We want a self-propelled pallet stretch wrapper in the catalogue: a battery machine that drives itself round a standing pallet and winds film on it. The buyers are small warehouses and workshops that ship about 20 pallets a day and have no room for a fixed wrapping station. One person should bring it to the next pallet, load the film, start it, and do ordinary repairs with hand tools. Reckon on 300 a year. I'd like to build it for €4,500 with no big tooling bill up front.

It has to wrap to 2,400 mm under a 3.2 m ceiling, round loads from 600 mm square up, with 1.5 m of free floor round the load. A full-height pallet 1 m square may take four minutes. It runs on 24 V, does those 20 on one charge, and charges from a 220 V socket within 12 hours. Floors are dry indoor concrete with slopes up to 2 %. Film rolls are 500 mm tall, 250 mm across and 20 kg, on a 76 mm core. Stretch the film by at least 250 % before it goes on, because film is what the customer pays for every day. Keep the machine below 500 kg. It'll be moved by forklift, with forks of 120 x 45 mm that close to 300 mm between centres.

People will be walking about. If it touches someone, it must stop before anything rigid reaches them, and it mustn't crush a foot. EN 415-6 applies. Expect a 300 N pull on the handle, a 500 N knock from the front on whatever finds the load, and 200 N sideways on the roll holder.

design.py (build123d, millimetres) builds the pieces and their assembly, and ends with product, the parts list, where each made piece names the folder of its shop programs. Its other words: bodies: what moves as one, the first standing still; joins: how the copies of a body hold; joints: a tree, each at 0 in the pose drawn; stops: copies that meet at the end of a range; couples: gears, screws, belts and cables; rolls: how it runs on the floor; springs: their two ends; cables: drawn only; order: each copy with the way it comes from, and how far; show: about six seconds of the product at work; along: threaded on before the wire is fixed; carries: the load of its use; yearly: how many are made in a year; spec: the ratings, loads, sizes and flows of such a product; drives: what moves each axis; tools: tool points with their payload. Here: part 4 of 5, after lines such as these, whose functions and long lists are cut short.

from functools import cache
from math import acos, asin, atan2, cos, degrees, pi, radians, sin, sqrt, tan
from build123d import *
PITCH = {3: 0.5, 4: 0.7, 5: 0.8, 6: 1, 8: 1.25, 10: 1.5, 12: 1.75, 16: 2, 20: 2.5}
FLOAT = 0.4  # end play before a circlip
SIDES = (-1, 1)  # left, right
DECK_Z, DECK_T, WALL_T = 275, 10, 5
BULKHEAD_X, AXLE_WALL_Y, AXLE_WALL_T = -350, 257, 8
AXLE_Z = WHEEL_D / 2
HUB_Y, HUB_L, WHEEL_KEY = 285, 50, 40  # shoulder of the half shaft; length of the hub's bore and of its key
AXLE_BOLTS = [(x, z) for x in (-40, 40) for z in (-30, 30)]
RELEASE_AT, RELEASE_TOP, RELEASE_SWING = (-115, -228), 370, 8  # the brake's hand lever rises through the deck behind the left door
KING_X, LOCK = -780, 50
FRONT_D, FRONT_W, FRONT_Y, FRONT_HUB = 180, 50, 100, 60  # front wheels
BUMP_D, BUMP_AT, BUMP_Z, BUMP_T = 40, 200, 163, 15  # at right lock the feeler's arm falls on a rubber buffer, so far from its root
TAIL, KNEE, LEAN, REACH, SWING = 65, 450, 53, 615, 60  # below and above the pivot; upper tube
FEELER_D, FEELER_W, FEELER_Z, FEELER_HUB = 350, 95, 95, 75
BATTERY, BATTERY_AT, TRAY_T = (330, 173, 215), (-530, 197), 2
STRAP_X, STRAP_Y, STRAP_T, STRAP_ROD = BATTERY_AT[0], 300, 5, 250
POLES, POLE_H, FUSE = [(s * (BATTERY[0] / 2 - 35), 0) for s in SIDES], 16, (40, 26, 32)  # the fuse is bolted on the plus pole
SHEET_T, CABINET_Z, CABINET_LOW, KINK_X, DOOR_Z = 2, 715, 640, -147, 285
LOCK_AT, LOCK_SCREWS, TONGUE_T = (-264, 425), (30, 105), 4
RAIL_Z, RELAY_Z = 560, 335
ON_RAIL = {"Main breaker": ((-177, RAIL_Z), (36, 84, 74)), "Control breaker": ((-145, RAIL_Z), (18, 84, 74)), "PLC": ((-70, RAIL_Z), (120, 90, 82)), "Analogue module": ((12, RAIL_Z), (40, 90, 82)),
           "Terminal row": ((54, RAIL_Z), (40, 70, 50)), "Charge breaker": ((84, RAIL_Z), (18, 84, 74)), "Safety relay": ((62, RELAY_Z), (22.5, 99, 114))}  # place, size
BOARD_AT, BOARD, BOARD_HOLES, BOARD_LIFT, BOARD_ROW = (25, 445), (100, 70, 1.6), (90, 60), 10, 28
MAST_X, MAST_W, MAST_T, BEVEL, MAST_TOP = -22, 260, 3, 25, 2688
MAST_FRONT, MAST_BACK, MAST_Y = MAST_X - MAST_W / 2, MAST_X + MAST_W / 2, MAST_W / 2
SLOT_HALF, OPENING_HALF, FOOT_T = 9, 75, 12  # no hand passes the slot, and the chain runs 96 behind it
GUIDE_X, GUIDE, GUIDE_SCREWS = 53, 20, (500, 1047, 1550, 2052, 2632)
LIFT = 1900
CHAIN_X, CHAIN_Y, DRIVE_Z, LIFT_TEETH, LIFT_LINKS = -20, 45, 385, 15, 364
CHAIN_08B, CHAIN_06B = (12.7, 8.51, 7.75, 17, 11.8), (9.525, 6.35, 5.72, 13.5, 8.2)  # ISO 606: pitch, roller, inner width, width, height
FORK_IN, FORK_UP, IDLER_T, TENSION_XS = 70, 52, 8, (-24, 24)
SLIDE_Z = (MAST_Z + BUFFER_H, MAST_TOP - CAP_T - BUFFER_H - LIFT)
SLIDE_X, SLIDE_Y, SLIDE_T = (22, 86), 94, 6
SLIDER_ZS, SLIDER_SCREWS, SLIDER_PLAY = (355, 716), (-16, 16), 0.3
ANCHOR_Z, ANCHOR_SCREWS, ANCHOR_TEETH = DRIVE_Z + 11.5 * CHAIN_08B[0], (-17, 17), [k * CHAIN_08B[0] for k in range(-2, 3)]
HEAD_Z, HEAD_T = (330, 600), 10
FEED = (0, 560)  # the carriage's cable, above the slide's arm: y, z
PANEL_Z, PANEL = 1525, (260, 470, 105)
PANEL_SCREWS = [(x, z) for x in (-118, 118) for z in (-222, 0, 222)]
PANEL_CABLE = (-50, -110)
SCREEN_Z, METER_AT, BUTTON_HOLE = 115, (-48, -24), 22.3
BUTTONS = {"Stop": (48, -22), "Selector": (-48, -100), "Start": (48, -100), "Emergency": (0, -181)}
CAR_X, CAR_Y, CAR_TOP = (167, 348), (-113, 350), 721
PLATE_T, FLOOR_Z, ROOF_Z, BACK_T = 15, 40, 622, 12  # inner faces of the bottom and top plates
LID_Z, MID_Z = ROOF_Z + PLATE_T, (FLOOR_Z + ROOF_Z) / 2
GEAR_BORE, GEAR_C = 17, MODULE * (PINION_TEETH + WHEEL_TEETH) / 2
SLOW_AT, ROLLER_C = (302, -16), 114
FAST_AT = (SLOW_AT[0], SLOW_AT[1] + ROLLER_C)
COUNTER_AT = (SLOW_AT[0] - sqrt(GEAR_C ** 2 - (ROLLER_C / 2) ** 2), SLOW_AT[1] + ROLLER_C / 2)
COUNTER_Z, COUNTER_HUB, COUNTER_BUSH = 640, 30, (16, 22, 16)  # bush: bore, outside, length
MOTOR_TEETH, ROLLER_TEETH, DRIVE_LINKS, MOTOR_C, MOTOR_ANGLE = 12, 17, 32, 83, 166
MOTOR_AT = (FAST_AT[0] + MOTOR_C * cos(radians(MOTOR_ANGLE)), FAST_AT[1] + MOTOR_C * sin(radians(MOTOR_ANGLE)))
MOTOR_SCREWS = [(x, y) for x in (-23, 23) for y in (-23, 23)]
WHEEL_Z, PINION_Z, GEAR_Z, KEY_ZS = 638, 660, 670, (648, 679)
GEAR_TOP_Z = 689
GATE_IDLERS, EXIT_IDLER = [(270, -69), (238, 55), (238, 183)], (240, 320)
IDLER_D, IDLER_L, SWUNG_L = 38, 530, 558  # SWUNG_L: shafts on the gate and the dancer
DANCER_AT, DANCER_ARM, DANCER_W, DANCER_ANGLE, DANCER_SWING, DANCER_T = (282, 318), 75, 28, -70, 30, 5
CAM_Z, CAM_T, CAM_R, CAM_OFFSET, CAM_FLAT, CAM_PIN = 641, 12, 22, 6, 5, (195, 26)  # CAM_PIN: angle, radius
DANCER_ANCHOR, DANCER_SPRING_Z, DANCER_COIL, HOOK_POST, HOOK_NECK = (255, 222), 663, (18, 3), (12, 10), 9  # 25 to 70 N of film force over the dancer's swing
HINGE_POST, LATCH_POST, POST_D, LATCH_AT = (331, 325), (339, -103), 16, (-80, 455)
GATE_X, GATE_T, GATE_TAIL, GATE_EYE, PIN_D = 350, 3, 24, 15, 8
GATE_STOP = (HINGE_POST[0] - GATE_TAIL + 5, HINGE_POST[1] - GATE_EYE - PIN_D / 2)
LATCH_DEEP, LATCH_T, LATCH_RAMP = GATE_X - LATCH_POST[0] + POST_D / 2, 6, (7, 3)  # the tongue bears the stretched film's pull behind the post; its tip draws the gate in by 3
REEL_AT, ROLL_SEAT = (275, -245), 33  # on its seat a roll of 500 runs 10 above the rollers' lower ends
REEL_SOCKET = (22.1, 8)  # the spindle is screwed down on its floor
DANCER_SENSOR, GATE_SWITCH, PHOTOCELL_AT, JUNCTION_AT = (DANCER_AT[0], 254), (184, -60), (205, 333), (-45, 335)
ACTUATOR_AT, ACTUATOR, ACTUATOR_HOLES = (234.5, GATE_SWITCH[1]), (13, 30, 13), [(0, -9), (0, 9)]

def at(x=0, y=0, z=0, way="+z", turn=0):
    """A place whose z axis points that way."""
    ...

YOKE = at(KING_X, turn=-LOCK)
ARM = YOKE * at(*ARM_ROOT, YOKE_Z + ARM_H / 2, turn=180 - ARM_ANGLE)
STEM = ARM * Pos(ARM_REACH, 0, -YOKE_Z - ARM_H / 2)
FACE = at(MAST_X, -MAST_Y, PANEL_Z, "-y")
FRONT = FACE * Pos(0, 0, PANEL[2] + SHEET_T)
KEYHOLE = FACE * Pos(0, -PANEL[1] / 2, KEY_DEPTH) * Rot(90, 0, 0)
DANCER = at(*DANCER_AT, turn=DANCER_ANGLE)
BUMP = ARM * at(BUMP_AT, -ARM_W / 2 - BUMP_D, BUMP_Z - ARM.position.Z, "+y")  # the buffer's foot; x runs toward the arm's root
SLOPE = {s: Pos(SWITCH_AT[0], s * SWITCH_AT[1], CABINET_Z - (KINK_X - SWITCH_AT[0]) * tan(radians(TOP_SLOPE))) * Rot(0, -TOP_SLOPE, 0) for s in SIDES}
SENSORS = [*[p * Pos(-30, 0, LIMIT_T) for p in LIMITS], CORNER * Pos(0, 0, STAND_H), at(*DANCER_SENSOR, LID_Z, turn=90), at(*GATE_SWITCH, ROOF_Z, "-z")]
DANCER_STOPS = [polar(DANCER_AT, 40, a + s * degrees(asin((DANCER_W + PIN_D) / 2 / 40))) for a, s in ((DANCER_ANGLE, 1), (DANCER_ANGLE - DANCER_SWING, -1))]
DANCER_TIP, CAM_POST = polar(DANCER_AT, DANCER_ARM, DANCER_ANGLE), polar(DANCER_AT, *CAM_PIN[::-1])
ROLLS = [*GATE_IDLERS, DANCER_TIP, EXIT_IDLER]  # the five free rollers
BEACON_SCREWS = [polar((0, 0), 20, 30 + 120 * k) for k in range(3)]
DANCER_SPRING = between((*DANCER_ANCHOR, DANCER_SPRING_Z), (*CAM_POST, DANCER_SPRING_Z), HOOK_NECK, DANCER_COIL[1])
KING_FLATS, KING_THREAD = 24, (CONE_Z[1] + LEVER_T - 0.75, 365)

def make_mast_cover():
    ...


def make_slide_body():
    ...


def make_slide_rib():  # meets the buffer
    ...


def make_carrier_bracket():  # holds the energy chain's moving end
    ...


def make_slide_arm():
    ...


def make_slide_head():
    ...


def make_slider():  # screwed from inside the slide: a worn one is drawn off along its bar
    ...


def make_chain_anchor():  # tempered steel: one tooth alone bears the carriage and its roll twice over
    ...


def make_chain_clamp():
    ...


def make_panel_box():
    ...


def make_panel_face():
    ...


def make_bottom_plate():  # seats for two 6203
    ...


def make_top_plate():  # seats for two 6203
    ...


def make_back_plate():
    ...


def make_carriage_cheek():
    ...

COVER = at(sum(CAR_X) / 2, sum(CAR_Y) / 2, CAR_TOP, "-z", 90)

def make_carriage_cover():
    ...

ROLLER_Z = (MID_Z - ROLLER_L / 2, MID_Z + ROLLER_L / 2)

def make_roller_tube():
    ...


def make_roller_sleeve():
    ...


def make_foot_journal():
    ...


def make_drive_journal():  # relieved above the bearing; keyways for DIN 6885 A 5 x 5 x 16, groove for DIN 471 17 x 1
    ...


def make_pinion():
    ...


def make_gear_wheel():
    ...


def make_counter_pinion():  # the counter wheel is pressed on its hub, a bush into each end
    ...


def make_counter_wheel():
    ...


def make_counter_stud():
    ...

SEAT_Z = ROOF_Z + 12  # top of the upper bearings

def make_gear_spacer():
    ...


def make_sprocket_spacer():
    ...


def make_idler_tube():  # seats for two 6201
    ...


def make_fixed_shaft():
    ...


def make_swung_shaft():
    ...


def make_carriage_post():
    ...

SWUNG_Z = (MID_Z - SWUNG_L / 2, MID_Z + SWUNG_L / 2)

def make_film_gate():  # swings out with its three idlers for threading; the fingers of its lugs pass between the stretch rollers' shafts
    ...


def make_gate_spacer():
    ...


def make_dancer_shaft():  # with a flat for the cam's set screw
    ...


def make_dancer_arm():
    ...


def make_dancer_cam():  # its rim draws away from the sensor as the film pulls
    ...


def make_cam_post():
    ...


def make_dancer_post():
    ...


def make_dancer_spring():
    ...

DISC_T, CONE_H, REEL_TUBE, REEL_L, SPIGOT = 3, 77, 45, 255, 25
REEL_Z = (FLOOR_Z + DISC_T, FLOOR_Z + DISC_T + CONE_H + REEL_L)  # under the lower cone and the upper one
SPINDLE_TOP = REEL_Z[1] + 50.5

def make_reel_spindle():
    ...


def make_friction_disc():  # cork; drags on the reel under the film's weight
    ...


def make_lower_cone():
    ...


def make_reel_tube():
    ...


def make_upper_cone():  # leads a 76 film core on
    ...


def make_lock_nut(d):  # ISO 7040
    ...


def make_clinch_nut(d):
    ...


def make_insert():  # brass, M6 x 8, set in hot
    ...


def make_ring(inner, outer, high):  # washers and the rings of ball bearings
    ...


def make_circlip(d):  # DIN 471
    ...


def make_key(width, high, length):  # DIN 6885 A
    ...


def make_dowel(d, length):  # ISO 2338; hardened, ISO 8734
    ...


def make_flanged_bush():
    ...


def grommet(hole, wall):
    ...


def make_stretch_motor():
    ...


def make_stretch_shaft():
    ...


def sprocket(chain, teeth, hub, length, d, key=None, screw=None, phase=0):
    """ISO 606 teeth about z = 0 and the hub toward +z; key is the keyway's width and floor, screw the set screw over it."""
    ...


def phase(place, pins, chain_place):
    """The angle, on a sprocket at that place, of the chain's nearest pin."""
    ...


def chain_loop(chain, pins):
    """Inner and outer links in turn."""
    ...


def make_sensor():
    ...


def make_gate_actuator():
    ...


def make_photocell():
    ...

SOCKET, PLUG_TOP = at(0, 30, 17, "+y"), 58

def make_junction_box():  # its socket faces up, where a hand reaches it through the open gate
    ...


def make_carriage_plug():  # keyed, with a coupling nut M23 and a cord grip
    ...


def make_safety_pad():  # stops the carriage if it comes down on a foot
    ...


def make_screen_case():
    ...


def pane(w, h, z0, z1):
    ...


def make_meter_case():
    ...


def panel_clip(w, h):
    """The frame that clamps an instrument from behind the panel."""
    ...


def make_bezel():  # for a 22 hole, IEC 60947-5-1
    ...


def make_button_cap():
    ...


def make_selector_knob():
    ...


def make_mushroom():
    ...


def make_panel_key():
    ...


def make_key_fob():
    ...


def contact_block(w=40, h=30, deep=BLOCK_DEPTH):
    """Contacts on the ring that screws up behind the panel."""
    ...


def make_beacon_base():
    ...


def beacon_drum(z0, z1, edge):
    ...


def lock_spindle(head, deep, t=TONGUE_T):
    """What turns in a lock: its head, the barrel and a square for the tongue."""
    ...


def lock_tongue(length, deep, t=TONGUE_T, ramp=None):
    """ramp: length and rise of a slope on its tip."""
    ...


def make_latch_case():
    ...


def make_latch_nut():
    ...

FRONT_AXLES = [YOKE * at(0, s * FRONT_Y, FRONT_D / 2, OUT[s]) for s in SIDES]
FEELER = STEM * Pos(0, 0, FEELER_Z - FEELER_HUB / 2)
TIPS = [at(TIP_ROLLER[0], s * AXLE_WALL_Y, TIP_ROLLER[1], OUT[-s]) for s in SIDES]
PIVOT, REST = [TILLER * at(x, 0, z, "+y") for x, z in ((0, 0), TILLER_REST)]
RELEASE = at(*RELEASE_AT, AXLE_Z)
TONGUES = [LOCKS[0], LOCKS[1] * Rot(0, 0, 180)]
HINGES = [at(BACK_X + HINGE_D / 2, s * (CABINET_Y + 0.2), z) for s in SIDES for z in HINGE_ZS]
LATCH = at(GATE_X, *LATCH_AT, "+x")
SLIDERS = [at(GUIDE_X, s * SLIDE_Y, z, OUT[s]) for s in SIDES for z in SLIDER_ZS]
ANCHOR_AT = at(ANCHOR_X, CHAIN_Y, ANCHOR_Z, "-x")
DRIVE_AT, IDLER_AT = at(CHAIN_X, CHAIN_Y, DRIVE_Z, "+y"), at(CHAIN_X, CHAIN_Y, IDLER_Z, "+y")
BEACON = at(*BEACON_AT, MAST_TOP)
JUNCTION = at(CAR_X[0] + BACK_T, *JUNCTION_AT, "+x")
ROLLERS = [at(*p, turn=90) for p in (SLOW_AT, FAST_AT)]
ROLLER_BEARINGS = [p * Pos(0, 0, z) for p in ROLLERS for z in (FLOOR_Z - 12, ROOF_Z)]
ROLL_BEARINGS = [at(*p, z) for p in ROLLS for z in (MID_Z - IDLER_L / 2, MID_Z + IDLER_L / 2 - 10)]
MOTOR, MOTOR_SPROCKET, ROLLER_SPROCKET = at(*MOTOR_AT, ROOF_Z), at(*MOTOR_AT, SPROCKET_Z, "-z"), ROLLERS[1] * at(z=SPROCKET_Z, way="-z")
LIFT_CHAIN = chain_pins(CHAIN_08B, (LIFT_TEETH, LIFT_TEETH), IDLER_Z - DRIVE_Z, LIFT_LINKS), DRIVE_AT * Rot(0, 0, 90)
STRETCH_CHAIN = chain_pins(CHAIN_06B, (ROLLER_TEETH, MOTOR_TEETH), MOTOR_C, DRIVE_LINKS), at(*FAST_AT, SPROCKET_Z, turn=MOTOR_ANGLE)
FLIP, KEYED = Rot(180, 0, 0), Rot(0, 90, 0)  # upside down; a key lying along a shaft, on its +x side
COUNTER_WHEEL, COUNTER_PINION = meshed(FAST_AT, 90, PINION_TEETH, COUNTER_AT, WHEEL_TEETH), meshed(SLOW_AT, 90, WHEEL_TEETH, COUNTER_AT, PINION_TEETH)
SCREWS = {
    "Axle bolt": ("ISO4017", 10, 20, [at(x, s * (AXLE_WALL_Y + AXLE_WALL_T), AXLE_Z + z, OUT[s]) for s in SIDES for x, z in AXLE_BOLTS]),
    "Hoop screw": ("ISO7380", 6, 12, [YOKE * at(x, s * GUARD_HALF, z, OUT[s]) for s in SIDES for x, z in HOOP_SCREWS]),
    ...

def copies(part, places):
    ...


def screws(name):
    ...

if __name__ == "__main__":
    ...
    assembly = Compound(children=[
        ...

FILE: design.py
        IDLER_AT * Pos(0, 0, FORK_IN / 2 + IDLER_T) * make_lock_nut(12),  # Idler nut-1
        LIFT_CHAIN[1] * chain_loop(CHAIN_08B, LIFT_CHAIN[0]),  # Lift chain-1
        at(MAST_FRONT, way="-x") * make_mast_cover(),  # Mast cover-1
        *screws("Mast cover screw"),  # Mast cover screw
        BEACON * make_beacon_base(),  # Beacon base-1
        BEACON * beacon_drum(92, 136, 0.3),  # Beacon lens-1
        BEACON * beacon_drum(136, 152, 5),  # Beacon lid-1
        *screws("Beacon screw"),  # Beacon screw

        FACE * make_panel_box(),  # Panel box-1
        *copies(make_clinch_nut(4), [FACE * Pos(*p, PANEL[2] - SHEET_T) * FLIP for p in PANEL_SCREWS]),  # Face nut
        *screws("Panel bolt"),  # Panel bolt
        FACE * Pos(0, 0, PANEL[2]) * make_panel_face(),  # Panel face-1
        *screws("Panel screw"),  # Panel screw
        FRONT * Pos(0, SCREEN_Z) * make_screen_case(),  # Screen case-1
        FRONT * Pos(0, SCREEN_Z) * pane(169, 101, 4, 5.5),  # Screen glass-1
        FRONT * Pos(0, SCREEN_Z) * panel_clip(191, 137),  # Screen clip-1
        FRONT * Pos(*METER_AT) * make_meter_case(),  # Battery meter-1
        FRONT * Pos(*METER_AT) * panel_clip(51.6, 23.6),  # Meter clip-1
        FRONT * Pos(*BUTTONS["Stop"]) * make_bezel(),  # Stop bezel-1
        FRONT * Pos(*BUTTONS["Stop"]) * make_button_cap(),  # Stop button-1
        FRONT * Pos(*BUTTONS["Start"]) * make_bezel(),  # Start bezel-1
        FRONT * Pos(*BUTTONS["Start"]) * make_button_cap(),  # Start button-1
        FRONT * Pos(*BUTTONS["Selector"]) * make_bezel(),  # Selector bezel-1
        FRONT * Pos(*BUTTONS["Selector"]) * make_selector_knob(),  # Selector knob-1
        FRONT * Pos(*BUTTONS["Emergency"]) * make_bezel(),  # Emergency bezel-1
        FRONT * Pos(*BUTTONS["Emergency"]) * make_mushroom(),  # Emergency button-1
        KEYHOLE * make_bezel(),  # Key switch-1
        KEYHOLE * make_panel_key(),  # Key-1
        KEYHOLE * make_key_fob(),  # Key fob-1
        FRONT * Pos(*BUTTONS["Stop"]) * contact_block(),  # Stop contacts-1
        FRONT * Pos(*BUTTONS["Start"]) * contact_block(),  # Start contacts-1
        FRONT * Pos(*BUTTONS["Selector"]) * contact_block(),  # Selector contacts-1
        FRONT * Pos(*BUTTONS["Emergency"]) * contact_block(),  # Emergency contacts-1
        KEYHOLE * contact_block(),  # Key contacts-1
        FACE * Pos(*PANEL_CABLE, SHEET_T) * grommet(30, SHEET_T + MAST_T),  # Panel grommet-1

        at() * make_slide_body(),  # Slide body-1
        at(SLIDE_X[1], *FEED, "+x") * grommet(20, SLIDE_T),  # Slide grommet-1
        *copies(make_slide_rib(), [at(z=z) for z in (SLIDE_Z[0], SLIDE_Z[1] - SLIDE_T)]),  # Slide rib
        at(y=FOOT_T / 2, way="-y") * make_slide_arm(),  # Slide arm-1
        at(CAR_X[0] - HEAD_T, way="+x") * make_slide_head(),  # Slide head-1
        ANCHOR_AT * make_chain_anchor(),  # Chain anchor-1
        ANCHOR_AT * make_chain_clamp(),  # Chain clamp-1
        *screws("Anchor screw"),  # Anchor screw
        *screws("Anchor bolt"),  # Anchor bolt
        at() * make_carrier_bracket(),  # Carrier bracket-1
        *copies(make_slider(), SLIDERS),  # Slider
        *copies(make_insert(), [p * Pos(0, y) * FLIP for p in SLIDERS for y in SLIDER_SCREWS]),  # Slider insert
        *copies(make_ring(6.4, 12, 1.6), [p * Pos(0, y, -SLIDE_T - 1.6) for p in SLIDERS for y in SLIDER_SCREWS]),  # Slider washer
        *screws("Slider screw"),  # Slider screw

        at(CAR_X[0]) * make_back_plate(),  # Back plate-1
        *screws("Carriage bolt"),  # Carriage bolt
        at(z=FLOOR_Z) * make_bottom_plate(),  # Bottom plate-1
        at(z=ROOF_Z) * make_top_plate(),  # Top plate-1
        *screws("Bottom screw"),  # Bottom screw
        *screws("Top screw"),  # Top screw
        at(y=CAR_Y[0], way="-y") * make_carriage_cheek(),  # Carriage cheek-1
        *screws("Cheek screw"),  # Cheek screw
        COVER * make_carriage_cover(),  # Carriage cover-1
        *screws("Lid screw"),  # Lid screw
        *copies(make_carriage_post(), [at(*p, MID_Z) for p in (HINGE_POST, LATCH_POST)]),  # Carriage post
        *copies(make_dowel(PIN_D, 30), [at(*p, FLOOR_Z - PLATE_T + 1) for p in (*DANCER_STOPS, GATE_STOP)]),  # Stop pin
        *copies(make_ring(17, 24.4, 12), ROLLER_BEARINGS),  # Roller bearing inner
        *copies(make_ring(24.5, 40, 12), ROLLER_BEARINGS),  # Roller bearing outer
        *copies(make_roller_tube(), [p * Pos(0, 0, ROLLER_Z[0]) for p in ROLLERS]),  # Roller tube
        *copies(make_roller_sleeve(), [p * Pos(0, 0, ROLLER_Z[0]) for p in ROLLERS]),  # Roller sleeve
        *copies(make_foot_journal(), [p * at(z=FLOOR_Z, way="-z") for p in ROLLERS]),  # Foot journal
        *copies(make_drive_journal(), [p * at(z=ROOF_Z) for p in ROLLERS]),  # Drive journal
        *copies(make_key(5, 5, 16), [p * Pos(5.5, 0, z) * KEYED for p, z in ((ROLLERS[0], KEY_ZS[0]), (ROLLERS[1], KEY_ZS[0]), (ROLLERS[1], KEY_ZS[1]))]),  # Roller key
        ROLLERS[0] * at(z=PINION_Z) * make_gear_spacer(),  # Gear spacer-1
        ROLLERS[0] * at(z=WHEEL_Z) * make_gear_wheel(),  # Gear wheel-1
        *copies(make_sprocket_spacer(), [p * at(z=SEAT_Z) for p in ROLLERS]),  # Sprocket spacer
        ROLLER_SPROCKET * sprocket(CHAIN_06B, ROLLER_TEETH, 36, PINION_Z - WHEEL_Z, GEAR_BORE, (5, 10.8), phase=phase(ROLLER_SPROCKET, *STRETCH_CHAIN)),  # Roller sprocket-1
        ROLLERS[1] * at(z=PINION_Z) * make_pinion(),  # Pinion-1
        *copies(make_circlip(17), [p * at(z=GEAR_TOP_Z + FLOAT + 0.05) for p in ROLLERS]),  # Gear circlip
        at(*COUNTER_AT, LID_Z) * make_counter_stud(),  # Counter stud-1
        COUNTER_PINION * at(z=COUNTER_Z) * make_counter_pinion(),  # Counter pinion-1
        COUNTER_WHEEL * at(z=GEAR_Z) * make_counter_wheel(),  # Counter wheel-1
        *copies(make_ring(*COUNTER_BUSH), [at(*COUNTER_AT, z) for z in (COUNTER_Z, GEAR_TOP_Z - COUNTER_BUSH[2])]),  # Counter bush
        at(*COUNTER_AT, GEAR_TOP_Z + FLOAT + 0.05) * make_circlip(16),  # Counter circlip-1

        MOTOR * make_stretch_motor(),  # Stretch gearmotor-1
        MOTOR * make_stretch_shaft(),  # Stretch shaft-1
        *copies(make_ring(6.4, 18, 1.6), [MOTOR * Pos(*p, PLATE_T) for p in MOTOR_SCREWS]),  # Motor washer
        *screws("Motor screw"),  # Motor screw
        at(*MOTOR_AT) * Pos(3.5, 0, KEY_ZS[0] + 1) * KEYED * make_key(4, 4, 16),  # Motor key-1
        MOTOR_SPROCKET * sprocket(CHAIN_06B, MOTOR_TEETH, 25, 20, 12, (4, 7.8), 4, phase(MOTOR_SPROCKET, *STRETCH_CHAIN)),  # Motor sprocket-1
        *screws("Motor set screw"),  # Motor set screw
        STRETCH_CHAIN[1] * chain_loop(CHAIN_06B, STRETCH_CHAIN[0]),  # Stretch chain-1
        *copies(make_idler_tube(), [at(*p, MID_Z) for p in ROLLS]),  # Idler tube
        *copies(make_ring(12, 18.4, 10), ROLL_BEARINGS),  # Idler bearing inner
        *copies(make_ring(18.5, 32, 10), ROLL_BEARINGS),  # Idler bearing outer
        *copies(make_circlip(12), [at(*p, z) for p in ROLLS for z in (MID_Z - (IDLER_L + FLOAT) / 2 - 1.05, MID_Z + (IDLER_L + FLOAT) / 2 + 0.05)]),  # Idler circlip
        at(*EXIT_IDLER, MID_Z) * make_fixed_shaft(),  # Fixed shaft-1
        *copies(make_swung_shaft(), [at(*p, MID_Z) for p in ROLLS[:4]]),  # Swung shaft
        at() * make_film_gate(),  # Film gate-1
        *screws("Gate screw"),  # Gate screw
        SENSORS[4] * make_sensor(),  # Gate switch-1
        at(*ACTUATOR_AT, SWUNG_Z[1]) * make_gate_actuator(),  # Gate actuator-1
        *screws("Actuator screw"),  # Actuator screw
        *copies(make_gate_spacer(), [at(*HINGE_POST, FLOOR_Z + FLOAT / 2), at(*HINGE_POST, ROOF_Z - FLOAT / 2, "-z")]),  # Gate spacer
        LATCH * make_latch_case(),  # Latch case-1
        LATCH * make_latch_nut(),  # Latch nut-1
        LATCH * lock_spindle([(16, 4), (20, 4), (20, 12), (34, 16), (34, 28, 4), (0, 28)], LATCH_DEEP, LATCH_T),  # Latch knob-1
        LATCH * lock_tongue(LATCH_AT[0] - LATCH_POST[1] + LATCH_RAMP[0] + 1, LATCH_DEEP, LATCH_T, LATCH_RAMP),  # Latch tongue-1
        *copies(make_flanged_bush(), [at(*DANCER_AT, FLOOR_Z), at(*DANCER_AT, ROOF_Z, "-z")]),  # Dancer bush
        at(*DANCER_AT) * make_dancer_shaft(),  # Dancer shaft-1
        *copies(make_dancer_arm(), [DANCER * at(z=z) for z in (SWUNG_Z[0] - DANCER_T, SWUNG_Z[1])]),  # Dancer arm
        *screws("Dancer screw"),  # Dancer screw
        at(*DANCER_AT, CAM_Z) * make_dancer_cam(),  # Dancer cam-1
        *screws("Cam set screw"),  # Cam set screw
        at(*CAM_POST, CAM_Z + CAM_T) * make_cam_post(),  # Cam post-1
        at(*DANCER_ANCHOR, LID_Z) * make_dancer_post(),  # Dancer post-1
        DANCER_SPRING[0] * make_dancer_spring(),  # Dancer spring-1
        *screws("Carriage sensor screw"),  # Carriage sensor screw
        at(*PHOTOCELL_AT, LID_Z) * make_photocell(),  # Photocell-1
        *screws("Photocell screw"),  # Photocell screw
        JUNCTION * make_junction_box(),  # Junction box-1
        JUNCTION * SOCKET * make_carriage_plug(),  # Carriage plug-1
        *screws("Junction screw"),  # Junction screw
        at(*REEL_AT, FLOOR_Z) * make_reel_spindle(),  # Reel spindle-1
        at(*REEL_AT, FLOOR_Z - PLATE_T, "-z") * make_ring(8.4, 24, 2),  # Spindle washer-1
        *screws("Reel screw"),  # Reel screw
        at(z=FLOOR_Z - PLATE_T) * make_safety_pad(),  # Safety pad-1
        at(*REEL_AT, FLOOR_Z) * make_friction_disc(),  # Friction disc-1
        at(*REEL_AT, REEL_Z[0]) * make_lower_cone(),  # Lower cone-1
        at(*REEL_AT, REEL_Z[0] + CONE_H) * make_reel_tube(),  # Reel tube-1
        at(*REEL_AT, REEL_Z[1]) * make_upper_cone(),  # Upper cone-1
        at(*REEL_AT, SPINDLE_TOP) * make_ring(13, 37, 3),  # Reel washer-1
        at(*REEL_AT, SPINDLE_TOP + 3) * make_lock_nut(12),  # Reel nut-1
    ])


# ---------------------------------------------------------------- product
BLUE, GREY, ZINC, BLACK = "#3f55b5 paint", "#c9ccd8 paint", "zinc steel", "black plastic"
S235, DC01, ALUMINIUM, ACETAL = "mild steel S235", "steel DC01", "aluminium 6061-T6", "acetal (POM)"
MADE = [  # material, finish, pieces
    (S235, BLUE, "Deck, Nose band, Side plate, Fork channel, Bulkhead, Axle wall, Rear plate, Kingpin housing, Stop post, Stop bracket, Anchor post, Battery tray, Battery strap, "
                 "Yoke plate, Wheel guard, Yoke rib, Tiller stop, Spring eye, Axle tube, Kingpin, Tiller post, Tiller arm, Grip loop, Tiller cap, "
                 "Feeler root, Feeler riser, Feeler tip, Feeler sleeve, Feeler boss, Mast foot, Mast left, Mast right, Mast tie, Mast divider, Mast cap, Gearbox pad, "
                 "Slide body, Slide rib, Slide arm, Slide head, Carrier bracket, Film gate"),
    (DC01, BLUE, "Cabinet shell, Cabinet front, Left door, Right door, Mast cover, Panel box, Panel face, Carriage cheek, Carriage cover"),
    (DC01, GREY, "Hood wall, Hood roof, Hood brow, Hood lug"),
    (S235, ZINC, "Steering lever, Lever post, Hoop clamp, Nose plate, Rope lug, Sensor stand, Limit bracket, Idler fork, Idler spacer, Chain clamp, Gear plate, "
                 "Dancer shaft, Dancer arm, Dancer cam, Cam post, Dancer post, Gear spacer, Sprocket spacer"),
    (S235, "steel", "Guide bar"),
    (S235, ZINC, "Roller tube, Foot journal, Drive journal"),
    ("steel C45", ZINC, "Front axle, Tiller pin, Feeler stem, Fixed shaft, Swung shaft, Carriage post, Reel spindle"),
    ("steel C45", "steel", "Counter stud"),
    ("steel C45", "blackened steel", "Pinion, Gear wheel, Counter pinion, Counter wheel"),
    ("alloy steel 42CrMo4", "blackened steel", "Chain anchor"),
    ("phosphor bronze", "bronze", "Tiller bush"),
    ("stainless steel 304", "stainless steel", "Guide shim"),
    ("spring steel", "black paint", "Bumper hoop"),
    ("spring steel", ZINC, "Steering spring, Tiller spring, Dancer spring"),
    ("rubber EPDM", "#2b2d2e rubber", "Bumper facing"),
    (ALUMINIUM, BLUE, "Back plate, Bottom plate, Top plate"),
    (ALUMINIUM, "aluminium", "Idler tube, Reel tube"),
    (ACETAL, "white plastic", "Slider, Gate spacer"),
    ("cork", "#8a6a48 rubber", "Friction disc"),
    (ACETAL, "#3a3c44 plastic", "Lower cone"),
    (ACETAL, "#9aa0ac plastic", "Upper cone"),
    ("TPU", "#22262a rubber", "Roller sleeve"),
    ("FR4", "green", "Output board"),
]


def thread(d, start, end, male=False, pitch=None):
    return {"male": male, "d": d, "pitch": pitch or PITCH[d], "from": list(start), "to": list(end)}


def taps(d, points, z0, z1):
    return [thread(d, (*p, z0), (*p, z1)) for p in points]


def unit(name, **parts):
    """The pieces of one bought unit: material, finish, grams and threads of each."""
    return {piece.replace("_", " "): {"bought": name, "material": v[0], "finish": v[1], "grams": v[2], **({"threads": v[3]} if v[3:] else {})} for piece, v in parts.items()}


BARREL, RING = [thread(22, (0, 0, -1), (0, 0, -16), True, 1.5)], [thread(22, (0, 0, -SHEET_T), (0, 0, -16), pitch=1.5)]
CONTACTS = ("PA6", "grey plastic", 24, RING)
SPINDLE = lambda deep, t=TONGUE_T: [thread(5, (0, 0, round(0.1 - deep - t, 1)), (0, 0, 8 - deep))]
BOUGHT = {
    **{name: {"bought": f"{standard} M{d}x{length}", "finish": ZINC} for name, (standard, d, length, _) in SCREWS.items()},
    "Hood pin": {"bought": "ISO2338 10x30"},
    **unit("hardened dowel pin 8 m6 x 30, steel, ISO 8734", Stop_pin=("hardened steel, 60 HRC", "ground steel", 11.8)),
    "Cover nut": {"bought": "CLINCH M5"}, "Panel nut": {"bought": "CLINCH M6"}, "Face nut": {"bought": "CLINCH M4"}, "Stem nut": {"bought": "ISO4032 M8"}, "Stud nut": {"bought": "ISO4032 M6"},
    "Tension nut": {"bought": "ISO4032 M8"}, "Slider washer": {"bought": "ISO7089 M6"}, "Slider insert": {"bought": "INSERT M6x8"}, "Strap rod": {"bought": f"ROD M8x{STRAP_ROD}"}, "Strap nut": {"bought": "ISO7040 M8"},
    "Wheel washer": {"bought": "ISO7089 M12"}, "Mast washer": {"bought": "ISO7089 M12"}, "Kingpin washer": {"bought": "ISO7089 M20"},
    "Wheel nut": {"bought": "ISO7040 M12"}, "Idler nut": {"bought": "ISO7040 M12"}, "Reel nut": {"bought": "ISO7040 M12"}, "Kingpin nut": {"bought": "ISO10511 M20x1.5"},
    "Roller bearing inner": {"bought": "BEARING 6203"}, "Roller bearing outer": {"bought": "BEARING 6203"},
    "Idler bearing inner": {"bought": "BEARING 6201"}, "Idler bearing outer": {"bought": "BEARING 6201"},
    **unit("large or penny washer ISO7093 M6, 18 x 1.6, zinc steel", Motor_washer=("steel", ZINC, 2.8)),
    **unit("large or penny washer ISO7093 M8, 24 x 2, zinc steel", Spindle_washer=("steel", ZINC, 6.2)),
    **unit("hexagon weld nut DIN 929 M12", Mast_nut=(S235, BLUE, 14, [thread(12, (0, 0, 0), (0, 0, 10))])),
    **unit("weld stud M6 x 12, ISO 13918 PT, steel 4.8, copper plated", Weld_stud=(S235, "copper plated steel", 2.3, [thread(6, (0, 0, 2), (0, 0, 12), True)])),
    **unit("ring terminal 6 mm2, M6, with toothed washer", Earth_lug=("copper", "tin", 3)),
    **unit("P-clip 11 mm, band 15 wide, rubber-lined steel, M6", Cable_clip=("steel", ZINC, 9)),
    **unit("rubber edge trim for 2 mm sheet, 950 long", Battery_lead_trim=("rubber EPDM", "black rubber", 25)),
    **unit("rubber edge trim for 2 mm sheet, 290 long", Steering_wire_trim=("rubber EPDM", "black rubber", 8)),
    **unit("rubber edge trim for 4 mm sheet, 295 long", Window_trim=("rubber EPDM", "black rubber", 9)),
    **unit("shaft circlip DIN 471 17 x 1, groove 16.2 x 1.1", Gear_circlip=("spring steel", "blackened spring steel", 0.9)),
    **unit("large or penny washer ISO7093 M12, 37 x 3, zinc steel", Reel_washer=("steel", ZINC, 22)),
    **unit("shaft circlip DIN 471 20 x 1.2, groove 19 x 1.3", Wheel_circlip=("spring steel", "blackened spring steel", 1.3)),
    **unit("shaft circlip DIN 471 16 x 1, groove 15.2 x 1.1", Tiller_circlip=("spring steel", "blackened spring steel", 0.8)),
    **unit("shaft circlip DIN 471 16 x 1", Counter_circlip=("spring steel", "blackened spring steel", 0.8)),
    **unit("shaft circlip DIN 471 12 x 1, groove 11.5 x 1.1", Idler_circlip=("spring steel", "blackened spring steel", 0.5)),
    **unit("parallel key DIN6885 A 6 x 6 x 40, steel C45", Wheel_key=("steel C45", "bright steel", 11)),
    **unit("parallel key DIN6885 A 8 x 7 x 22, steel C45", Lift_key=("steel C45", "bright steel", 8.9)),
    **unit("parallel key DIN6885 A 5 x 5 x 16, steel C45", Roller_key=("steel C45", "bright steel", 2.9)),
    **unit("parallel key DIN6885 A 4 x 4 x 16, steel C45", Motor_key=("steel C45", "bright steel", 1.9)),
    **unit("tapered roller bearing 30206, cup and cone, 30 x 62 x 17.25", Kingpin_cup=("bearing steel 100Cr6", "ground steel", 76), Kingpin_cone=("bearing steel 100Cr6", "ground steel", 154)),
    **unit("rotary shaft seal 40 x 62 x 7, type A, nbr", Kingpin_seal=("rubber NBR", "black rubber", 16)),
    **unit("flanged plain bush 12 x 14 x 12, flange 20, plastic", Dancer_bush=("PA6", "dark grey plastic", 1)),
    **unit("rubber buffer mount 30 x 30 M8, two tapped holes", Buffer=("rubber NR", "black rubber", 45, [thread(8, (0, 0, 0), (0, 0, 9))])),
    **unit("rubber buffer mount 40 x 40 M8, stud 23 mm and tapped hole", Steering_buffer=("rubber NR", "black rubber", 100, [thread(8, (0, 0, 0), (0, 0, -23), True)])),
    **unit("thick-walled rubber hose 36 x 16, 70 Shore A, cut to length", Tiller_buffer=("rubber NR", "black rubber", 48)),
    **unit("sintered bronze bush 16 x 22 x 16", Counter_bush=("sintered bronze", "bronze", 19)),
    **unit("end link of an energy chain 26 x 23, radius 70, with cable-tie comb", Carrier_end=("PA6-GF30", BLACK, 15)),
    **unit("shoulder screw 10 x 25, M8, ISO 7379, 12.9", Tip_roller_screw=("alloy steel 12.9", "blackened steel", 30, [thread(8, (0, 0, 0), (0, 0, -13), True)])),
    **unit("brass board spacer M3 x 10, with stud", Standoff=("brass", "brass", 2, [thread(3, (0, 0, 0), (0, 0, -6), True), thread(3, (0, 0, BOARD_LIFT), (0, 0, 4))])),
    **unit("cable grommet for a 32 hole in 10 mm plate", Deck_grommet=("rubber EPDM", "black rubber", 6)),
    **unit("cable grommet for a 30 hole in 5 mm plate", Panel_grommet=("rubber EPDM", "black rubber", 4)),
    **unit("cable grommet for a 20 hole in 6 mm plate", Slide_grommet=("rubber EPDM", "black rubber", 2)),
    **unit("nylon roller 60 x 25, bore 10", Tip_roller=("PA6", BLACK, 75)),
    **unit("transaxle gear motor 24 V 500 W 26 A, 3000 rpm, gearbox 30 : 1 with differential, 6 N m spring brake, and a hand release with detent and switch",
           Transaxle=("aluminium A356", "#55585e paint", 17200, [thread(10, (x, s * AXLE_WALL_Y, z), (x, s * (AXLE_WALL_Y - 14), z)) for s in SIDES for x, z in AXLE_BOLTS]),
           Half_shaft=("alloy steel 42CrMo4", "steel", 1000, [thread(12, (0, 0, HUB_Y + HUB_L - 1), (0, 0, HUB_Y + HUB_L + 19), True)]), Brake_lever=("steel", "#c0281e paint", 155)),
    **unit("drive wheel 250 x 80, solid rubber on a six-spoke aluminium hub, bore 20 with keyway, 300 kg", Wheel_hub=("aluminium A356", "#dcdad8 paint", 1900), Wheel_tyre=("rubber NR", "#6c7377 rubber", 2100)),
    **unit("polyurethane wheel 180 x 50, bore 20, ball-bearing, cast iron, 700 kg", Front_wheel_centre=("cast iron", "#b9bcc0 paint", 2100),
           Front_wheel_tread=("polyurethane", "#565c60 rubber", 540), Front_wheel_bearings=("bearing steel", "steel", 246)),
    **unit("pneumatic wheel 4.00-6, 350 x 95, bore 20, ball-bearing, 2 bar", Feeler_rim=(S235, "#b9bcc0 paint", 1100), Feeler_tyre=("rubber", "#e3c431 rubber", 1400), Feeler_bearings=("bearing steel", "steel", 260)),
    **unit("worm gear motor 24 V 350 W 19 A, 1800 rpm, gearbox 100 : 1, 18 rpm, 60 N m, with spring brake and tooth-counting sensor",
           Lift_gearmotor=("aluminium A380", "#7d8794 paint", 10500), Lift_shaft=("steel C45", "steel", 660)),
    **unit("planetary gear motor 80 mm, 24 V 280 W 16 A, 3000 rpm, gearbox 6 : 1, 500 rpm, 4.8 N m",
           Stretch_gearmotor=("steel", "#26282c paint", 4200, taps(6, MOTOR_SCREWS, 0, -14)), Stretch_shaft=("steel C45", "steel", 80)),
    **unit("sprocket 08B-1, 15 teeth, bore 25, keyway 8", Lift_sprocket=("steel C45", "steel", 303, [thread(6, (22.5, 0, 14), (15.5, 0, 14))])),
    **unit("idler sprocket 08B-1, 15 teeth, with ball bearing, bore 12", Idler_sprocket=("steel C45", "steel", 85), Idler_sprocket_bearing=("bearing steel", "steel", 90)),
    **unit("sprocket 06B-1, 17 teeth, bore 17, keyway 5", Roller_sprocket=("steel C45", "steel", 170)),
    **unit("sprocket 06B-1, 12 teeth, bore 12, keyway 4", Motor_sprocket=("steel C45", "steel", 80, [thread(4, (12.5, 0, 10), (7.5, 0, 10))])),
    **unit(f"roller chain 08B-1, simplex, {LIFT_LINKS} pitches", Lift_chain=("steel", "grey steel", 3200)),
    **unit(f"roller chain 06B-1, simplex, {DRIVE_LINKS} pitches", Stretch_chain=("steel", "grey steel", 140)),
    **unit("sealed lead-acid battery 12 V 110 Ah, 330 x 173 x 215, M8 poles with covers", Battery=("PP", "#2c2e31 plastic", 32000, taps(8, POLES, BATTERY[2] + POLE_H, BATTERY[2] + POLE_H - 14))),
    **unit("battery charger 220 V in, 24 V 15 A out, fused, with drive-inhibit contact", Charger=("aluminium", "aluminium", 2400)),
    **unit("mains inlet 250 V 10 A, 3-pole, for a 22 mm hole", Mains_inlet=("PA6", BLACK, 20, BARREL), Inlet_terminals=CONTACTS),
    **unit("isolator handle with detents for a 22 mm hole, plate 68 x 68", Main_switch_plate=("PC", "#f2cf4a plastic", 40, BARREL), Main_switch_knob=("PC", "#d8352b plastic", 20)),
    **unit("battery isolator switch 63 A, with fixing ring 22 mm", Main_switch_contacts=("PA6", "grey plastic", 180, RING)),
    **unit("top-hat rail 35 x 7.5, cut to length", Rail=("steel", ZINC, 100)),
    **unit("top-hat rail 35 x 7.5, 64 long", Relay_rail=("steel", ZINC, 21)),
    **unit("safety relay 24 V, two channels with cross-fault detection, monitored reset, 3 NO + 1 NC 6 A, rail clip", Safety_relay=("PA6", "#e8c020 plastic", 190)),
    **unit("circuit breaker DC 63 A, 2-pole, rail clip", Main_breaker=("PA6", "white plastic", 240)),
    **unit("circuit breaker DC 6 A, 1-pole, rail clip", Control_breaker=("PA6", "white plastic", 120)),
    **unit("circuit breaker DC 25 A, 1-pole and neutral, rail clip", Charge_breaker=("PA6", "white plastic", 120)),
    **unit("PLC 24 V, 18 inputs, 12 outputs, rail clip", PLC=("PC-ABS", "#54626e plastic", 420)),
    **unit("analogue module 24 V, 2 inputs, 3 outputs 0-10 V, rail clip", Analogue_module=("PC-ABS", "#54626e plastic", 160)),
    **unit("terminal blocks 16 mm2 76 A, bridged row of 4, rail clip", Terminal_row=("PA6", "grey plastic", 110)),
    **unit("reversing PWM motor drive 24 V 60 A, with run, direction and enable inputs", Traction_drive=("aluminium", "black anodised aluminium", 650)),
    **unit("reversing PWM motor drive 24 V 40 A, fused, with up, down and enable inputs", Lift_drive=("aluminium", "black anodised aluminium", 380)),
    **unit("PWM motor drive 24 V 30 A, fused, with enable input and through terminals", Stretch_drive=("aluminium", "black anodised aluminium", 350)),
    **unit("DC contactor 100 A, coil 24 V 0.4 A, with mirror contact", Contactor=("PA6", "grey plastic", 480)),
    **unit("battery terminal fuse holder M8, with fuse 80 A", Fuse_holder=("PA6", BLACK, 90)),
    **unit("inductive proximity switch 24 V, 40 x 26 x 24, turnable head, range 8 mm, switching and 0-10 V outputs", Proximity_switch=("PBT", "#e0a020 plastic", 55)),
    **unit("diffuse photocell 24 V, range 1 m", Photocell=("PBT", BLACK, 40)),
    **unit("coded magnetic safety switch 40 x 26 x 24, 24 V, 2 NC, range 8 mm", Gate_switch=("PBT", "#d8352b plastic", 55)),
    **unit("coded magnet 30 x 13 x 13 for a safety switch, M4 brass inserts", Gate_actuator=("PBT", "#d8352b plastic", 12, taps(4, ACTUATOR_HOLES, 0, -8))),
    **unit("junction box with socket M23, 16 poles, two of them 25 A", Junction_box=("PC", "grey plastic", 150, [thread(23, (0, 33, 17), (0, 44, 17), True, 1)])),
    **unit("cable plug M23, 16 poles, two of them 25 A", Carriage_plug=("zinc", "nickel", 90, [thread(23, (0, 0, 3), (0, 0, 14), pitch=1)])),
    **unit("rope-pull safety switch with tensioner, trips on pull and on slack, 2 NC, 24 V 3 A", Bumper_switch=("zinc", "#9aa0a6 paint", 160, taps(5, [(s * 20, 0) for s in SIDES], 0, 12))),
    **unit("self-adhesive safety contact pad, cut to shape, 10 thick, 2 NC, 24 V 1 A", Safety_pad=("rubber NBR", "#2b2d2e rubber", 600)),
    **unit("two-button tiller switch, forward and reverse, 2 NO, 24 V", Tiller_switch=("ABS", "#eef0f0 plastic", 110)),
    **unit("touch screen 7 inch, 24 V 5 W, cut-out 192 x 138", Screen_case=("PC-ABS", "#f4f5f8 plastic", 480), Screen_glass=("glass", "#a9aeb0 plastic", 70), Screen_clip=("steel", ZINC, 60)),
    **unit("battery meter 24 V, cut-out 52 x 24", Battery_meter=("ABS", "#dfe8f6 plastic", 35), Meter_clip=("PA6", BLACK, 6)),
    **unit("push button 22 mm, momentary, red, 1 NC", Stop_bezel=("zinc", "chrome", 22, BARREL), Stop_button=("PC", "#e0524e plastic", 3), Stop_contacts=CONTACTS),
    **unit("push button 22 mm, momentary, green, 1 NO", Start_bezel=("zinc", "chrome", 22, BARREL), Start_button=("PC", "#43c3a6 plastic", 3), Start_contacts=CONTACTS),
    **unit("selector switch 22 mm, 3 positions, the last one spring-return, 4 NO", Selector_bezel=("zinc", "chrome", 22, BARREL), Selector_knob=("PA6", BLACK, 5), Selector_contacts=CONTACTS),
    **unit("emergency stop 22 mm, red mushroom of 40, twist release, 2 NC", Emergency_bezel=("zinc", "chrome", 22, BARREL), Emergency_button=("PA6", "#e03a48 plastic", 14), Emergency_contacts=CONTACTS),
    **unit("key switch 22 mm, off, on and spring-return reset, 2 NO, with key and fob", Key_switch=("zinc", "chrome", 30, BARREL), Key=("brass", "nickel", 8), Key_fob=("PP", "#c8643c plastic", 10), Key_contacts=CONTACTS),
    **unit("LED beacon with buzzer 24 V 3 W, 68 mm, on a stem, M4 brass inserts", Beacon_base=("ABS", "#eceef2 plastic", 120, taps(4, BEACON_SCREWS, 0, 7)), Beacon_lens=("PC", "#e02840 plastic", 70), Beacon_lid=("ABS", "#eceef2 plastic", 25)),
    **unit("snap-in recessed pull 112 x 40", Hood_pull=("PP", "#1c2428 plastic", 22)),
    **unit("weld-on lift-off barrel hinge 10 x 40", Hinge_foot=(S235, BLUE, 14), Hinge_head=(S235, BLUE, 9)),
    **unit("swing-handle cabinet lock 147 x 36, quarter turn with detents", Lock_case=("zinc", "#3b4256 paint", 190, taps(4, [(0, z) for z in LOCK_SCREWS], 0, 8)),
           Lock_barrel=("zinc", "chrome", 35, SPINDLE(4.2)), Lock_tongue=("steel", ZINC, 35)),
    **unit("quarter-turn latch with knob, detents and ramped tongue 6 thick, M19", Latch_case=("zinc", "chrome", 18, [thread(19, (0, 0, -1), (0, 0, -LATCH_DEEP), True, 1)]), Latch_nut=("steel", ZINC, 6, [thread(19, (0, 0, -GATE_T), (0, 0, -GATE_T - 4), pitch=1)]),
           Latch_knob=("zinc", "#eef0f4 plastic", 60, SPINDLE(LATCH_DEEP, LATCH_T)), Latch_tongue=("steel", ZINC, 33)),
    **unit("self-adhesive warning plate 145 x 95", Warning_plate=("PVC", "#efe79a plastic", 19)),
    **unit("self-adhesive rating plate 155 x 45", Rating_plate=("aluminium", "#dfe3f2 paint", 19)),
}
PIECES = {name: {"folder": name.lower().replace(" ", "_"), "material": material, "finish": finish} for material, finish, names in MADE for name in names.split(", ")} | BOUGHT
STUDS = {"Reel spindle": [thread(12, (0, 0, SPINDLE_TOP - FLOOR_Z + 3), (0, 0, SPINDLE_TOP - FLOOR_Z + 19), True), thread(8, (0, 0, -REEL_SOCKET[1]), (0, 0, 16 - REEL_SOCKET[1]))],
         "Kingpin": [thread(20, (0, 0, KING_THREAD[0] + 3), (0, 0, KING_THREAD[1]), True, 1.5)],
         "Stop bracket": taps(8, [(0, 0)], 0, -BUMP_T),
         "Deck": taps(8, [(STRAP_X, s * STRAP_Y) for s in SIDES], 0, DECK_T)}
for name, threads in STUDS.items():
    PIECES[name]["threads"] = threads
for name in ("Wheel circlip", "Tiller circlip", "Idler circlip", "Gear circlip", "Counter circlip"):
    PIECES[name]["flexible"] = True


def c(text):
    """Copies by name: "Deck" is Deck-1, "Slider 2" is Slider-2, "Slider 1-4" all four; a screw's name is all of its kind."""
    found = []
    for item in text.split(", "):
        name, _, numbers = item.rpartition(" ")
        if not numbers[0].isdigit():
            name, numbers = item, f"1-{len(SCREWS[item][3])}" if item in SCREWS else "1"
        found += [f"{name}-{k}" for k in range(int(numbers.split("-")[0]), int(numbers.split("-")[-1]) + 1)]
    return found


def joined(how, host, others):
    return [[other, c(host)[0], how] for other in c(others)]


def point(place, x=0, y=0, z=0):
    return [round(v, 3) for v in (place * Pos(x, y, z)).position]


def way(place, x=0, y=0, z=1):
    return [round(v, 6) for v in (place * Pos(x, y, z)).position - place.position]


def hinge(name, on, place, **more):
    return {"name": name, "type": "hinge", "on": on, "moves": name, "at": point(place), "axis": way(place), **more}


def put(names, along=(0, 0, 1), travel=60, **more):
    return {"put": [names] if names[0] == "@" else c(names), "from": list(along), "travel": travel, **more}


def wound(names):  # a chain is laid round its sprockets and closed with a link, an edge trim is pushed on along its edge
    return {"put": c(names), "in_place": "wound"}


def group(name, *steps):
    return {"group": name, "steps": list(steps)}


def fasten(name, first=1, last=None):
    """Steps that drive these screws, each along its own axis."""
    steps = {}
    for k, place in list(enumerate(SCREWS[name][3], 1))[first - 1:last]:
        steps.setdefault(tuple(way(place)), []).append(f"{name}-{k}")
    return [{"put": names, "from": list(along), "travel": SCREWS[name][2] + 2} for along, names in steps.items()]


UP, DOWN, AHEAD, BEHIND, LEFT, RIGHT = (0, 0, 1), (0, 0, -1), (-1, 0, 0), (1, 0, 0), (0, -1, 0), (0, 1, 0)
Y_SIDE = {1: way(YOKE, 0, -1, 0), 2: way(YOKE, 0, 1, 0)}
SIDE, HANDS, DOOR_SWING = {1: LEFT, 2: RIGHT}, {1: "left", 2: "right"}, {1: 200, 2: 172}
ROLL_NAMES = {1: "inlet idler", 2: "middle idler", 3: "outlet idler", 4: "dancer roller", 5: "exit idler"}
ROLL_SHAFTS = {**{k: f"Swung shaft {k}" for k in range(1, 5)}, 5: "Fixed shaft"}
pair = lambda name, k: f"{name} {2 * k - 1}-{2 * k}"
on_shaft = lambda k: f"{ROLL_SHAFTS[k]}, {pair('Idler bearing inner', k)}, {pair('Idler circlip', k)}"

BODIES = {
    "frame": c("Deck"),
    "steering": c("Yoke plate, Wheel guard, Yoke rib 1-2, Tiller stop, Spring eye 1, Axle tube, Front axle, Kingpin, Warning plate, Front wheel bearings 1-2, Wheel circlip 1-4, Kingpin cone 1-2, Steering lever, Lever post, "
                  "Kingpin washer, Kingpin nut, Bumper hoop, Bumper facing, Hoop clamp 1-2, Hoop screw, Nose plate, Rope lug, Nose screw, Bumper switch, Bumper switch screw, Tiller pin 1-2, Tiller circlip 1-2, Tiller buffer, Tiller spring, "
                  "Feeler root, Feeler riser, Feeler tip, Feeler sleeve, Feeler boss 1-3, Feeler bolt, Feeler stem, Stem bolt, Stem nut, Feeler bearings"),
    "tiller": c("Tiller post, Spring eye 2, Tiller arm, Tiller bush, Grip loop 1-2, Tiller cap, Tiller switch, Tiller screw"),
    "feeler wheel": c("Feeler rim, Feeler tyre"),
    **{f"{hand} wheel": c(f"Half shaft {k}, Wheel key {k}, Wheel hub {k}, Wheel tyre {k}, Wheel washer {k}, Wheel nut {k}") for k, hand in HANDS.items()},
    **{f"{hand} front wheel": c(f"Front wheel centre {k}, Front wheel tread {k}") for k, hand in HANDS.items()},
    **{f"{hand} tip roller": c(f"Tip roller {k}") for k, hand in HANDS.items()},
    **{f"{hand} door": c(f"{hand.title()} door, {pair('Hinge head', k)}, Lock case {k}, {pair('Lock screw', k)}" + ", Weld stud 2, Earth lug 3, Stud nut 2" * (k - 1)) for k, hand in HANDS.items()},
    **{f"{hand} lock": c(f"Lock barrel {k}, Lock tongue {k}, Tongue screw {k}") for k, hand in HANDS.items()},
    "main switch": c("Main switch knob"),
    "brake lever": c("Brake lever"),
    "lift sprocket": c("Lift shaft, Lift key, Lift sprocket, Lift set screw"),
    "idler sprocket": c("Idler sprocket"),
    "lift": c("Slide body, Slide rib 1-2, Slide arm, Slide head, Chain anchor, Anchor bolt, Chain clamp, Anchor screw, Carrier bracket, Carrier end 2, Carrier screw 3-4, Slider 1-4, Slider insert 1-8, Slider washer 1-8, Slider screw, "
              "Slide grommet, Back plate, Carriage bolt, Bottom plate, Top plate, Bottom screw, Top screw, Carriage cheek, Cheek screw, Carriage cover, Lid screw, Carriage post 1-2, Stop pin 1-3, "
              "Roller bearing outer 1-4, Stretch gearmotor, Motor washer 1-4, Motor screw, Stretch chain, Counter stud, Counter circlip, "
              f"{on_shaft(5)}, Gate spacer 1-2, Dancer bush 1-2, Dancer post, Dancer spring, Proximity switch 4, Gate switch, Carriage sensor screw, Photocell, Photocell screw, "
              "Junction box, Carriage plug, Junction screw, Reel spindle, Spindle washer, Reel screw, Safety pad, Friction disc, Reel washer, Reel nut"),
    "stretch motor": c("Stretch shaft, Motor key, Motor sprocket, Motor set screw"),
    "slow roller": c("Roller tube 1, Roller sleeve 1, Foot journal 1, Drive journal 1, Roller bearing inner 1-2, Roller key 1, Sprocket spacer 1, Gear wheel, Gear spacer, Gear circlip 1"),
    "counter gear": c("Counter pinion, Counter wheel, Counter bush 1-2"),
    "fast roller": c("Roller tube 2, Roller sleeve 2, Foot journal 2, Drive journal 2, Roller bearing inner 3-4, Roller key 2-3, Sprocket spacer 2, Roller sprocket, Pinion, Gear circlip 2"),
    **{name: c(f"Idler tube {k}, {pair('Idler bearing outer', k)}") for k, name in ROLL_NAMES.items()},
    "film gate": c(f"Film gate, {on_shaft(1)}, {on_shaft(2)}, {on_shaft(3)}, Gate screw, Gate actuator, Actuator screw, Latch case, Latch nut"),
    "gate latch": c("Latch knob, Latch tongue, Tongue screw 3"),
    "dancer": c(f"Dancer shaft, Dancer arm 1-2, {on_shaft(4)}, Dancer screw, Dancer cam, Cam set screw, Cam post"),
    "reel": c("Lower cone, Reel tube, Upper cone"),
}

JOINTS = [
    hinge("steering", "frame", at(KING_X, 0, DECK_Z), range=[0, 2 * LOCK]),
    hinge("tiller", "steering", PIVOT * FLIP, range=[0, SWING]),  # let go, its spring stands it up behind the bumper
    hinge("feeler wheel", "steering", FEELER * Pos(0, 0, FEELER_HUB / 2)),
    *[hinge(f"{hand} wheel", "frame", at(0, SIDE[k][1] * (HUB_Y - 40), AXLE_Z, "-y")) for k, hand in HANDS.items()],
    *[hinge(f"{hand} front wheel", "steering", FRONT_AXLES[k - 1] * Pos(0, 0, FRONT_HUB / 2)) for k, hand in HANDS.items()],
    *[hinge(f"{hand} tip roller", "frame", TIPS[k - 1] * Pos(0, 0, 12)) for k, hand in HANDS.items()],
    *[hinge(f"{hand} lock", f"{hand} door", TONGUES[k - 1] * Rot(180 * (k - 1), 0, 0), range=[0, 90], holds_by=c(f"Lock barrel {k}, Lock case {k}")) for k, hand in HANDS.items()],
    *[hinge(f"{hand} door", "frame", HINGES[2 * k - 1] * Rot(180 * (k - 1), 0, 0), range=[0, DOOR_SWING[k]], after={f"{hand} lock": 90}, lifts_off=True, holds_by="hand") for k, hand in HANDS.items()],
    hinge("main switch", "frame", SLOPE[-1], range=[0, 90], holds_by=c("Main switch knob, Main switch plate")),
    hinge("brake lever", "frame", RELEASE * at(way="+x"), range=[0, RELEASE_SWING], holds_by=c("Brake lever, Transaxle")),
    {"name": "lift", "type": "slide", "on": "frame", "moves": "lift", "at": [GUIDE_X, 0, ANCHOR_Z], "axis": UP, "range": [0, LIFT]},
    hinge("lift sprocket", "frame", DRIVE_AT * FLIP),
    hinge("idler sprocket", "frame", IDLER_AT * FLIP),
    hinge("stretch motor", "lift", MOTOR),
    hinge("slow roller", "lift", at(*SLOW_AT, MID_Z)),
    hinge("fast roller", "lift", at(*FAST_AT, MID_Z)),
    hinge("counter gear", "lift", at(*COUNTER_AT, GEAR_Z)),
    hinge("film gate", "lift", at(*HINGE_POST, MID_Z), range=[0, 90], after={"gate latch": 90}, holds_by="hand"),
    hinge("gate latch", "film gate", LATCH, range=[0, 90], holds_by=c("Latch knob, Latch case")),
    hinge("dancer", "lift", at(*DANCER_AT, MID_Z, "-z"), range=[0, DANCER_SWING]),
    *[hinge(name, on, at(*p, MID_Z)) for name, on, p in zip(ROLL_NAMES.values(), ("film gate", "film gate", "film gate", "dancer", "lift"), ROLLS)],
    hinge("reel", "lift", at(*REEL_AT, REEL_Z[0] + CONE_H)),
]

JOINS = [  # screws without a lock nut go in with medium thread-locking compound, which is not listed
    *joined("weld", "Deck", "Nose band, Side plate 1-2, Fork channel 1-2, Bulkhead, Axle wall 1-2, Rear plate, Kingpin housing, Stop post, Stop bracket, Anchor post, Battery tray 1-2, Mast nut 1-4"),  # MIG, stitched
    *joined("weld", "Bulkhead", "Side plate 1-2, Axle wall 1-2"), *joined("weld", "Rear plate", "Side plate 1-2, Axle wall 1-2"), *joined("weld", "Nose band", "Side plate 1-2"),
    *joined("weld", "Side plate 2", "Stop bracket"), *joined("press", "Deck", "Hood pin 1-2"),
    *joined("weld", "Yoke plate", "Wheel guard, Yoke rib 1-2, Kingpin, Spring eye 1"), *joined("weld", "Yoke rib 1", "Axle tube, Tiller stop"), *joined("weld", "Yoke rib 2", "Axle tube, Tiller stop"),
    *joined("glue", "Yoke plate", "Warning plate"), *joined("glue", "Cabinet shell", "Rating plate"), *joined("glue", "Bumper hoop", "Bumper facing"),
    *joined("weld", "Steering lever", "Lever post"), *joined("weld", "Nose plate", "Rope lug"), *joined("press", "Kingpin housing", "Kingpin cup 1-2, Kingpin seal"),
    *joined("weld", "Tiller post", "Tiller arm, Spring eye 2"), *joined("press", "Tiller post", "Tiller bush"), *joined("weld", "Tiller arm", "Grip loop 1-2, Tiller cap"),
    *joined("weld", "Feeler riser", "Feeler root, Feeler tip"), *joined("weld", "Feeler tip", "Feeler sleeve"), *joined("weld", "Feeler root", "Feeler boss 1-3"),
    *joined("weld", "Hood wall", "Hood roof, Hood brow, Hood lug 1-2"), *joined("weld", "Hood roof", "Hood brow"),  # TIG, dressed flush
    *joined("snap", "Hood wall", "Hood pull 1-2"), *joined("rests", "Deck", "Hood lug 1-2"),
    *joined("weld", "Cabinet shell", "Cabinet front, Hinge foot 1-4, Weld stud 1"), *joined("weld", "Left door", "Hinge head 1-2"), *joined("weld", "Right door", "Hinge head 3-4, Weld stud 2"),
    *joined("press", "Panel box", "Face nut 1-6"), *[j for name, ((_, z), _) in ON_RAIL.items() for j in joined("snap", "Rail" if z == RAIL_Z else "Relay rail", name)],
    *joined("weld", "Mast foot", "Mast left, Mast right, Gearbox pad"), *joined("weld", "Mast left", "Mast tie 1-3"), *joined("weld", "Mast right", "Mast tie 1-3, Gearbox pad"),
    *joined("press", "Mast left", "Cover nut 1-5, Panel nut 1-4"), *joined("press", "Mast right", "Cover nut 6-10"), *joined("weld", "Mast tie 1", "Weld stud 3, Mast divider"), *joined("weld", "Mast tie 2", "Weld stud 4, Mast divider"),
    *joined("weld", "Slide body", "Slide rib 1-2, Slide arm, Carrier bracket"), *joined("weld", "Slide arm", "Slide head"), *[j for k in range(1, 5) for j in joined("press", f"Slider {k}", pair("Slider insert", k))],
    *joined("press", "Bottom plate", "Stop pin 1-3, Roller bearing outer 1, Roller bearing outer 3, Dancer bush 1"), *joined("press", "Top plate", "Counter stud, Dancer bush 2, Dancer post"),
    *joined("press", "Counter pinion", "Counter wheel, Counter bush 1-2"),
    *[j for k in (1, 2) for j in joined("press", f"Roller tube {k}", f"Foot journal {k}, Drive journal {k}") + joined("glue", f"Roller tube {k}", f"Roller sleeve {k}")],
    *[j for k in (1, 2) for j in joined("press", f"Foot journal {k}", f"Roller bearing inner {2 * k - 1}") + joined("press", f"Drive journal {k}", f"Roller bearing inner {2 * k}")],
    *[j for k in ROLL_NAMES for j in joined("press", f"Idler tube {k}", pair("Idler bearing outer", k))],
    *joined("weld", "Dancer shaft", "Dancer arm 1-2"), *joined("weld", "Dancer cam", "Cam post"), *joined("press", "Reel tube", "Lower cone, Upper cone"), *joined("glue", "Bottom plate", "Friction disc, Safety pad"),
]


def idler(k):
    ends = ((2 * k - 1, DOWN), (2 * k, UP))
    return group(ROLL_NAMES[k], put(f"Idler tube {k}"), put(ROLL_SHAFTS[k], UP, 600), *[put(f"Idler bearing outer {j}, Idler bearing inner {j}", along, 45) for j, along in ends],
                 *[put(f"Idler circlip {j}", along, 30) for j, along in ends])


def stretch_roller(k):
    return group(f"roller {k}", put(f"Roller tube {k}"), put(f"Foot journal {k}", DOWN, 40), put(f"Drive journal {k}", UP, 40), put(f"Roller sleeve {k}", UP, 650),
                 put(f"Roller bearing outer {2 * k}, Roller bearing inner {2 * k}", UP, 90))


def cabinet_door_steps(k):
    return [{"put": [f"@door {k}"], "path": [[0, 0, 16], [0, 60 * SIDE[k][1], 0]]},
            {"put": c(f"Lock tongue {k}"), "path": [[0, -10 * SIDE[k][1], 0], [40, -20 * SIDE[k][1], 0], [0, 0, -200]]},
            {"put": c(f"Tongue screw {k}"), "path": [[0, -30 * SIDE[k][1], 0], [0, 0, -200]]}]


ORDER = [
    # chassis, welded on its back
    put("Deck"), put("Kingpin housing", UP, 100), put("Stop post, Anchor post, Battery tray 1-2"), put("Mast nut 1-4", DOWN), put("Fork channel 1-2", DOWN), put("Nose band", AHEAD, 450),
    put("Bulkhead", DOWN), put("Axle wall 1-2", DOWN, 250), put("Rear plate", BEHIND), put("Side plate 1", LEFT), put("Side plate 2", RIGHT), put("Stop bracket", DOWN, 250),
    put("Hood pin 1-2"), put("Deck grommet", UP, 15), put("Steering buffer", way(BUMP), 30),
    # traction
    *[put(f"Tip roller {k}", DOWN) for k in (1, 2)], *[put(f"Tip roller screw {k}", SIDE[3 - k], 45) for k in (1, 2)],
    put("Transaxle, Half shaft 1-2, Brake lever", DOWN, 360), *fasten("Axle bolt"), put("Wheel key 1", BEHIND, 6), put("Wheel key 2", AHEAD, 6),
    *[step for k in (1, 2) for step in (put(f"Wheel hub {k}, Wheel tyre {k}", SIDE[k], 100), put(f"Wheel washer {k}", SIDE[k]), put(f"Wheel nut {k}", SIDE[k]))],
    # steering
    group("feeler", put("Feeler root"), put("Feeler boss 1-3"), put("Feeler riser"), put("Feeler tip", way(ARM, 1, 0, 0)), put("Feeler sleeve"), put("Feeler stem", DOWN, 160),
          put("Stem nut", way(STEM, 1, 0, 0), 20), *fasten("Stem bolt"),
          put("Wheel circlip 4", DOWN, 100), put("Feeler rim, Feeler tyre, Feeler bearings", DOWN, 110), put("Wheel circlip 3", DOWN, 10)),
    group("nose", put("Nose plate"), put("Rope lug")), group("lever", put("Steering lever"), put("Lever post")), group("cam", put("Dancer cam"), put("Cam post")),
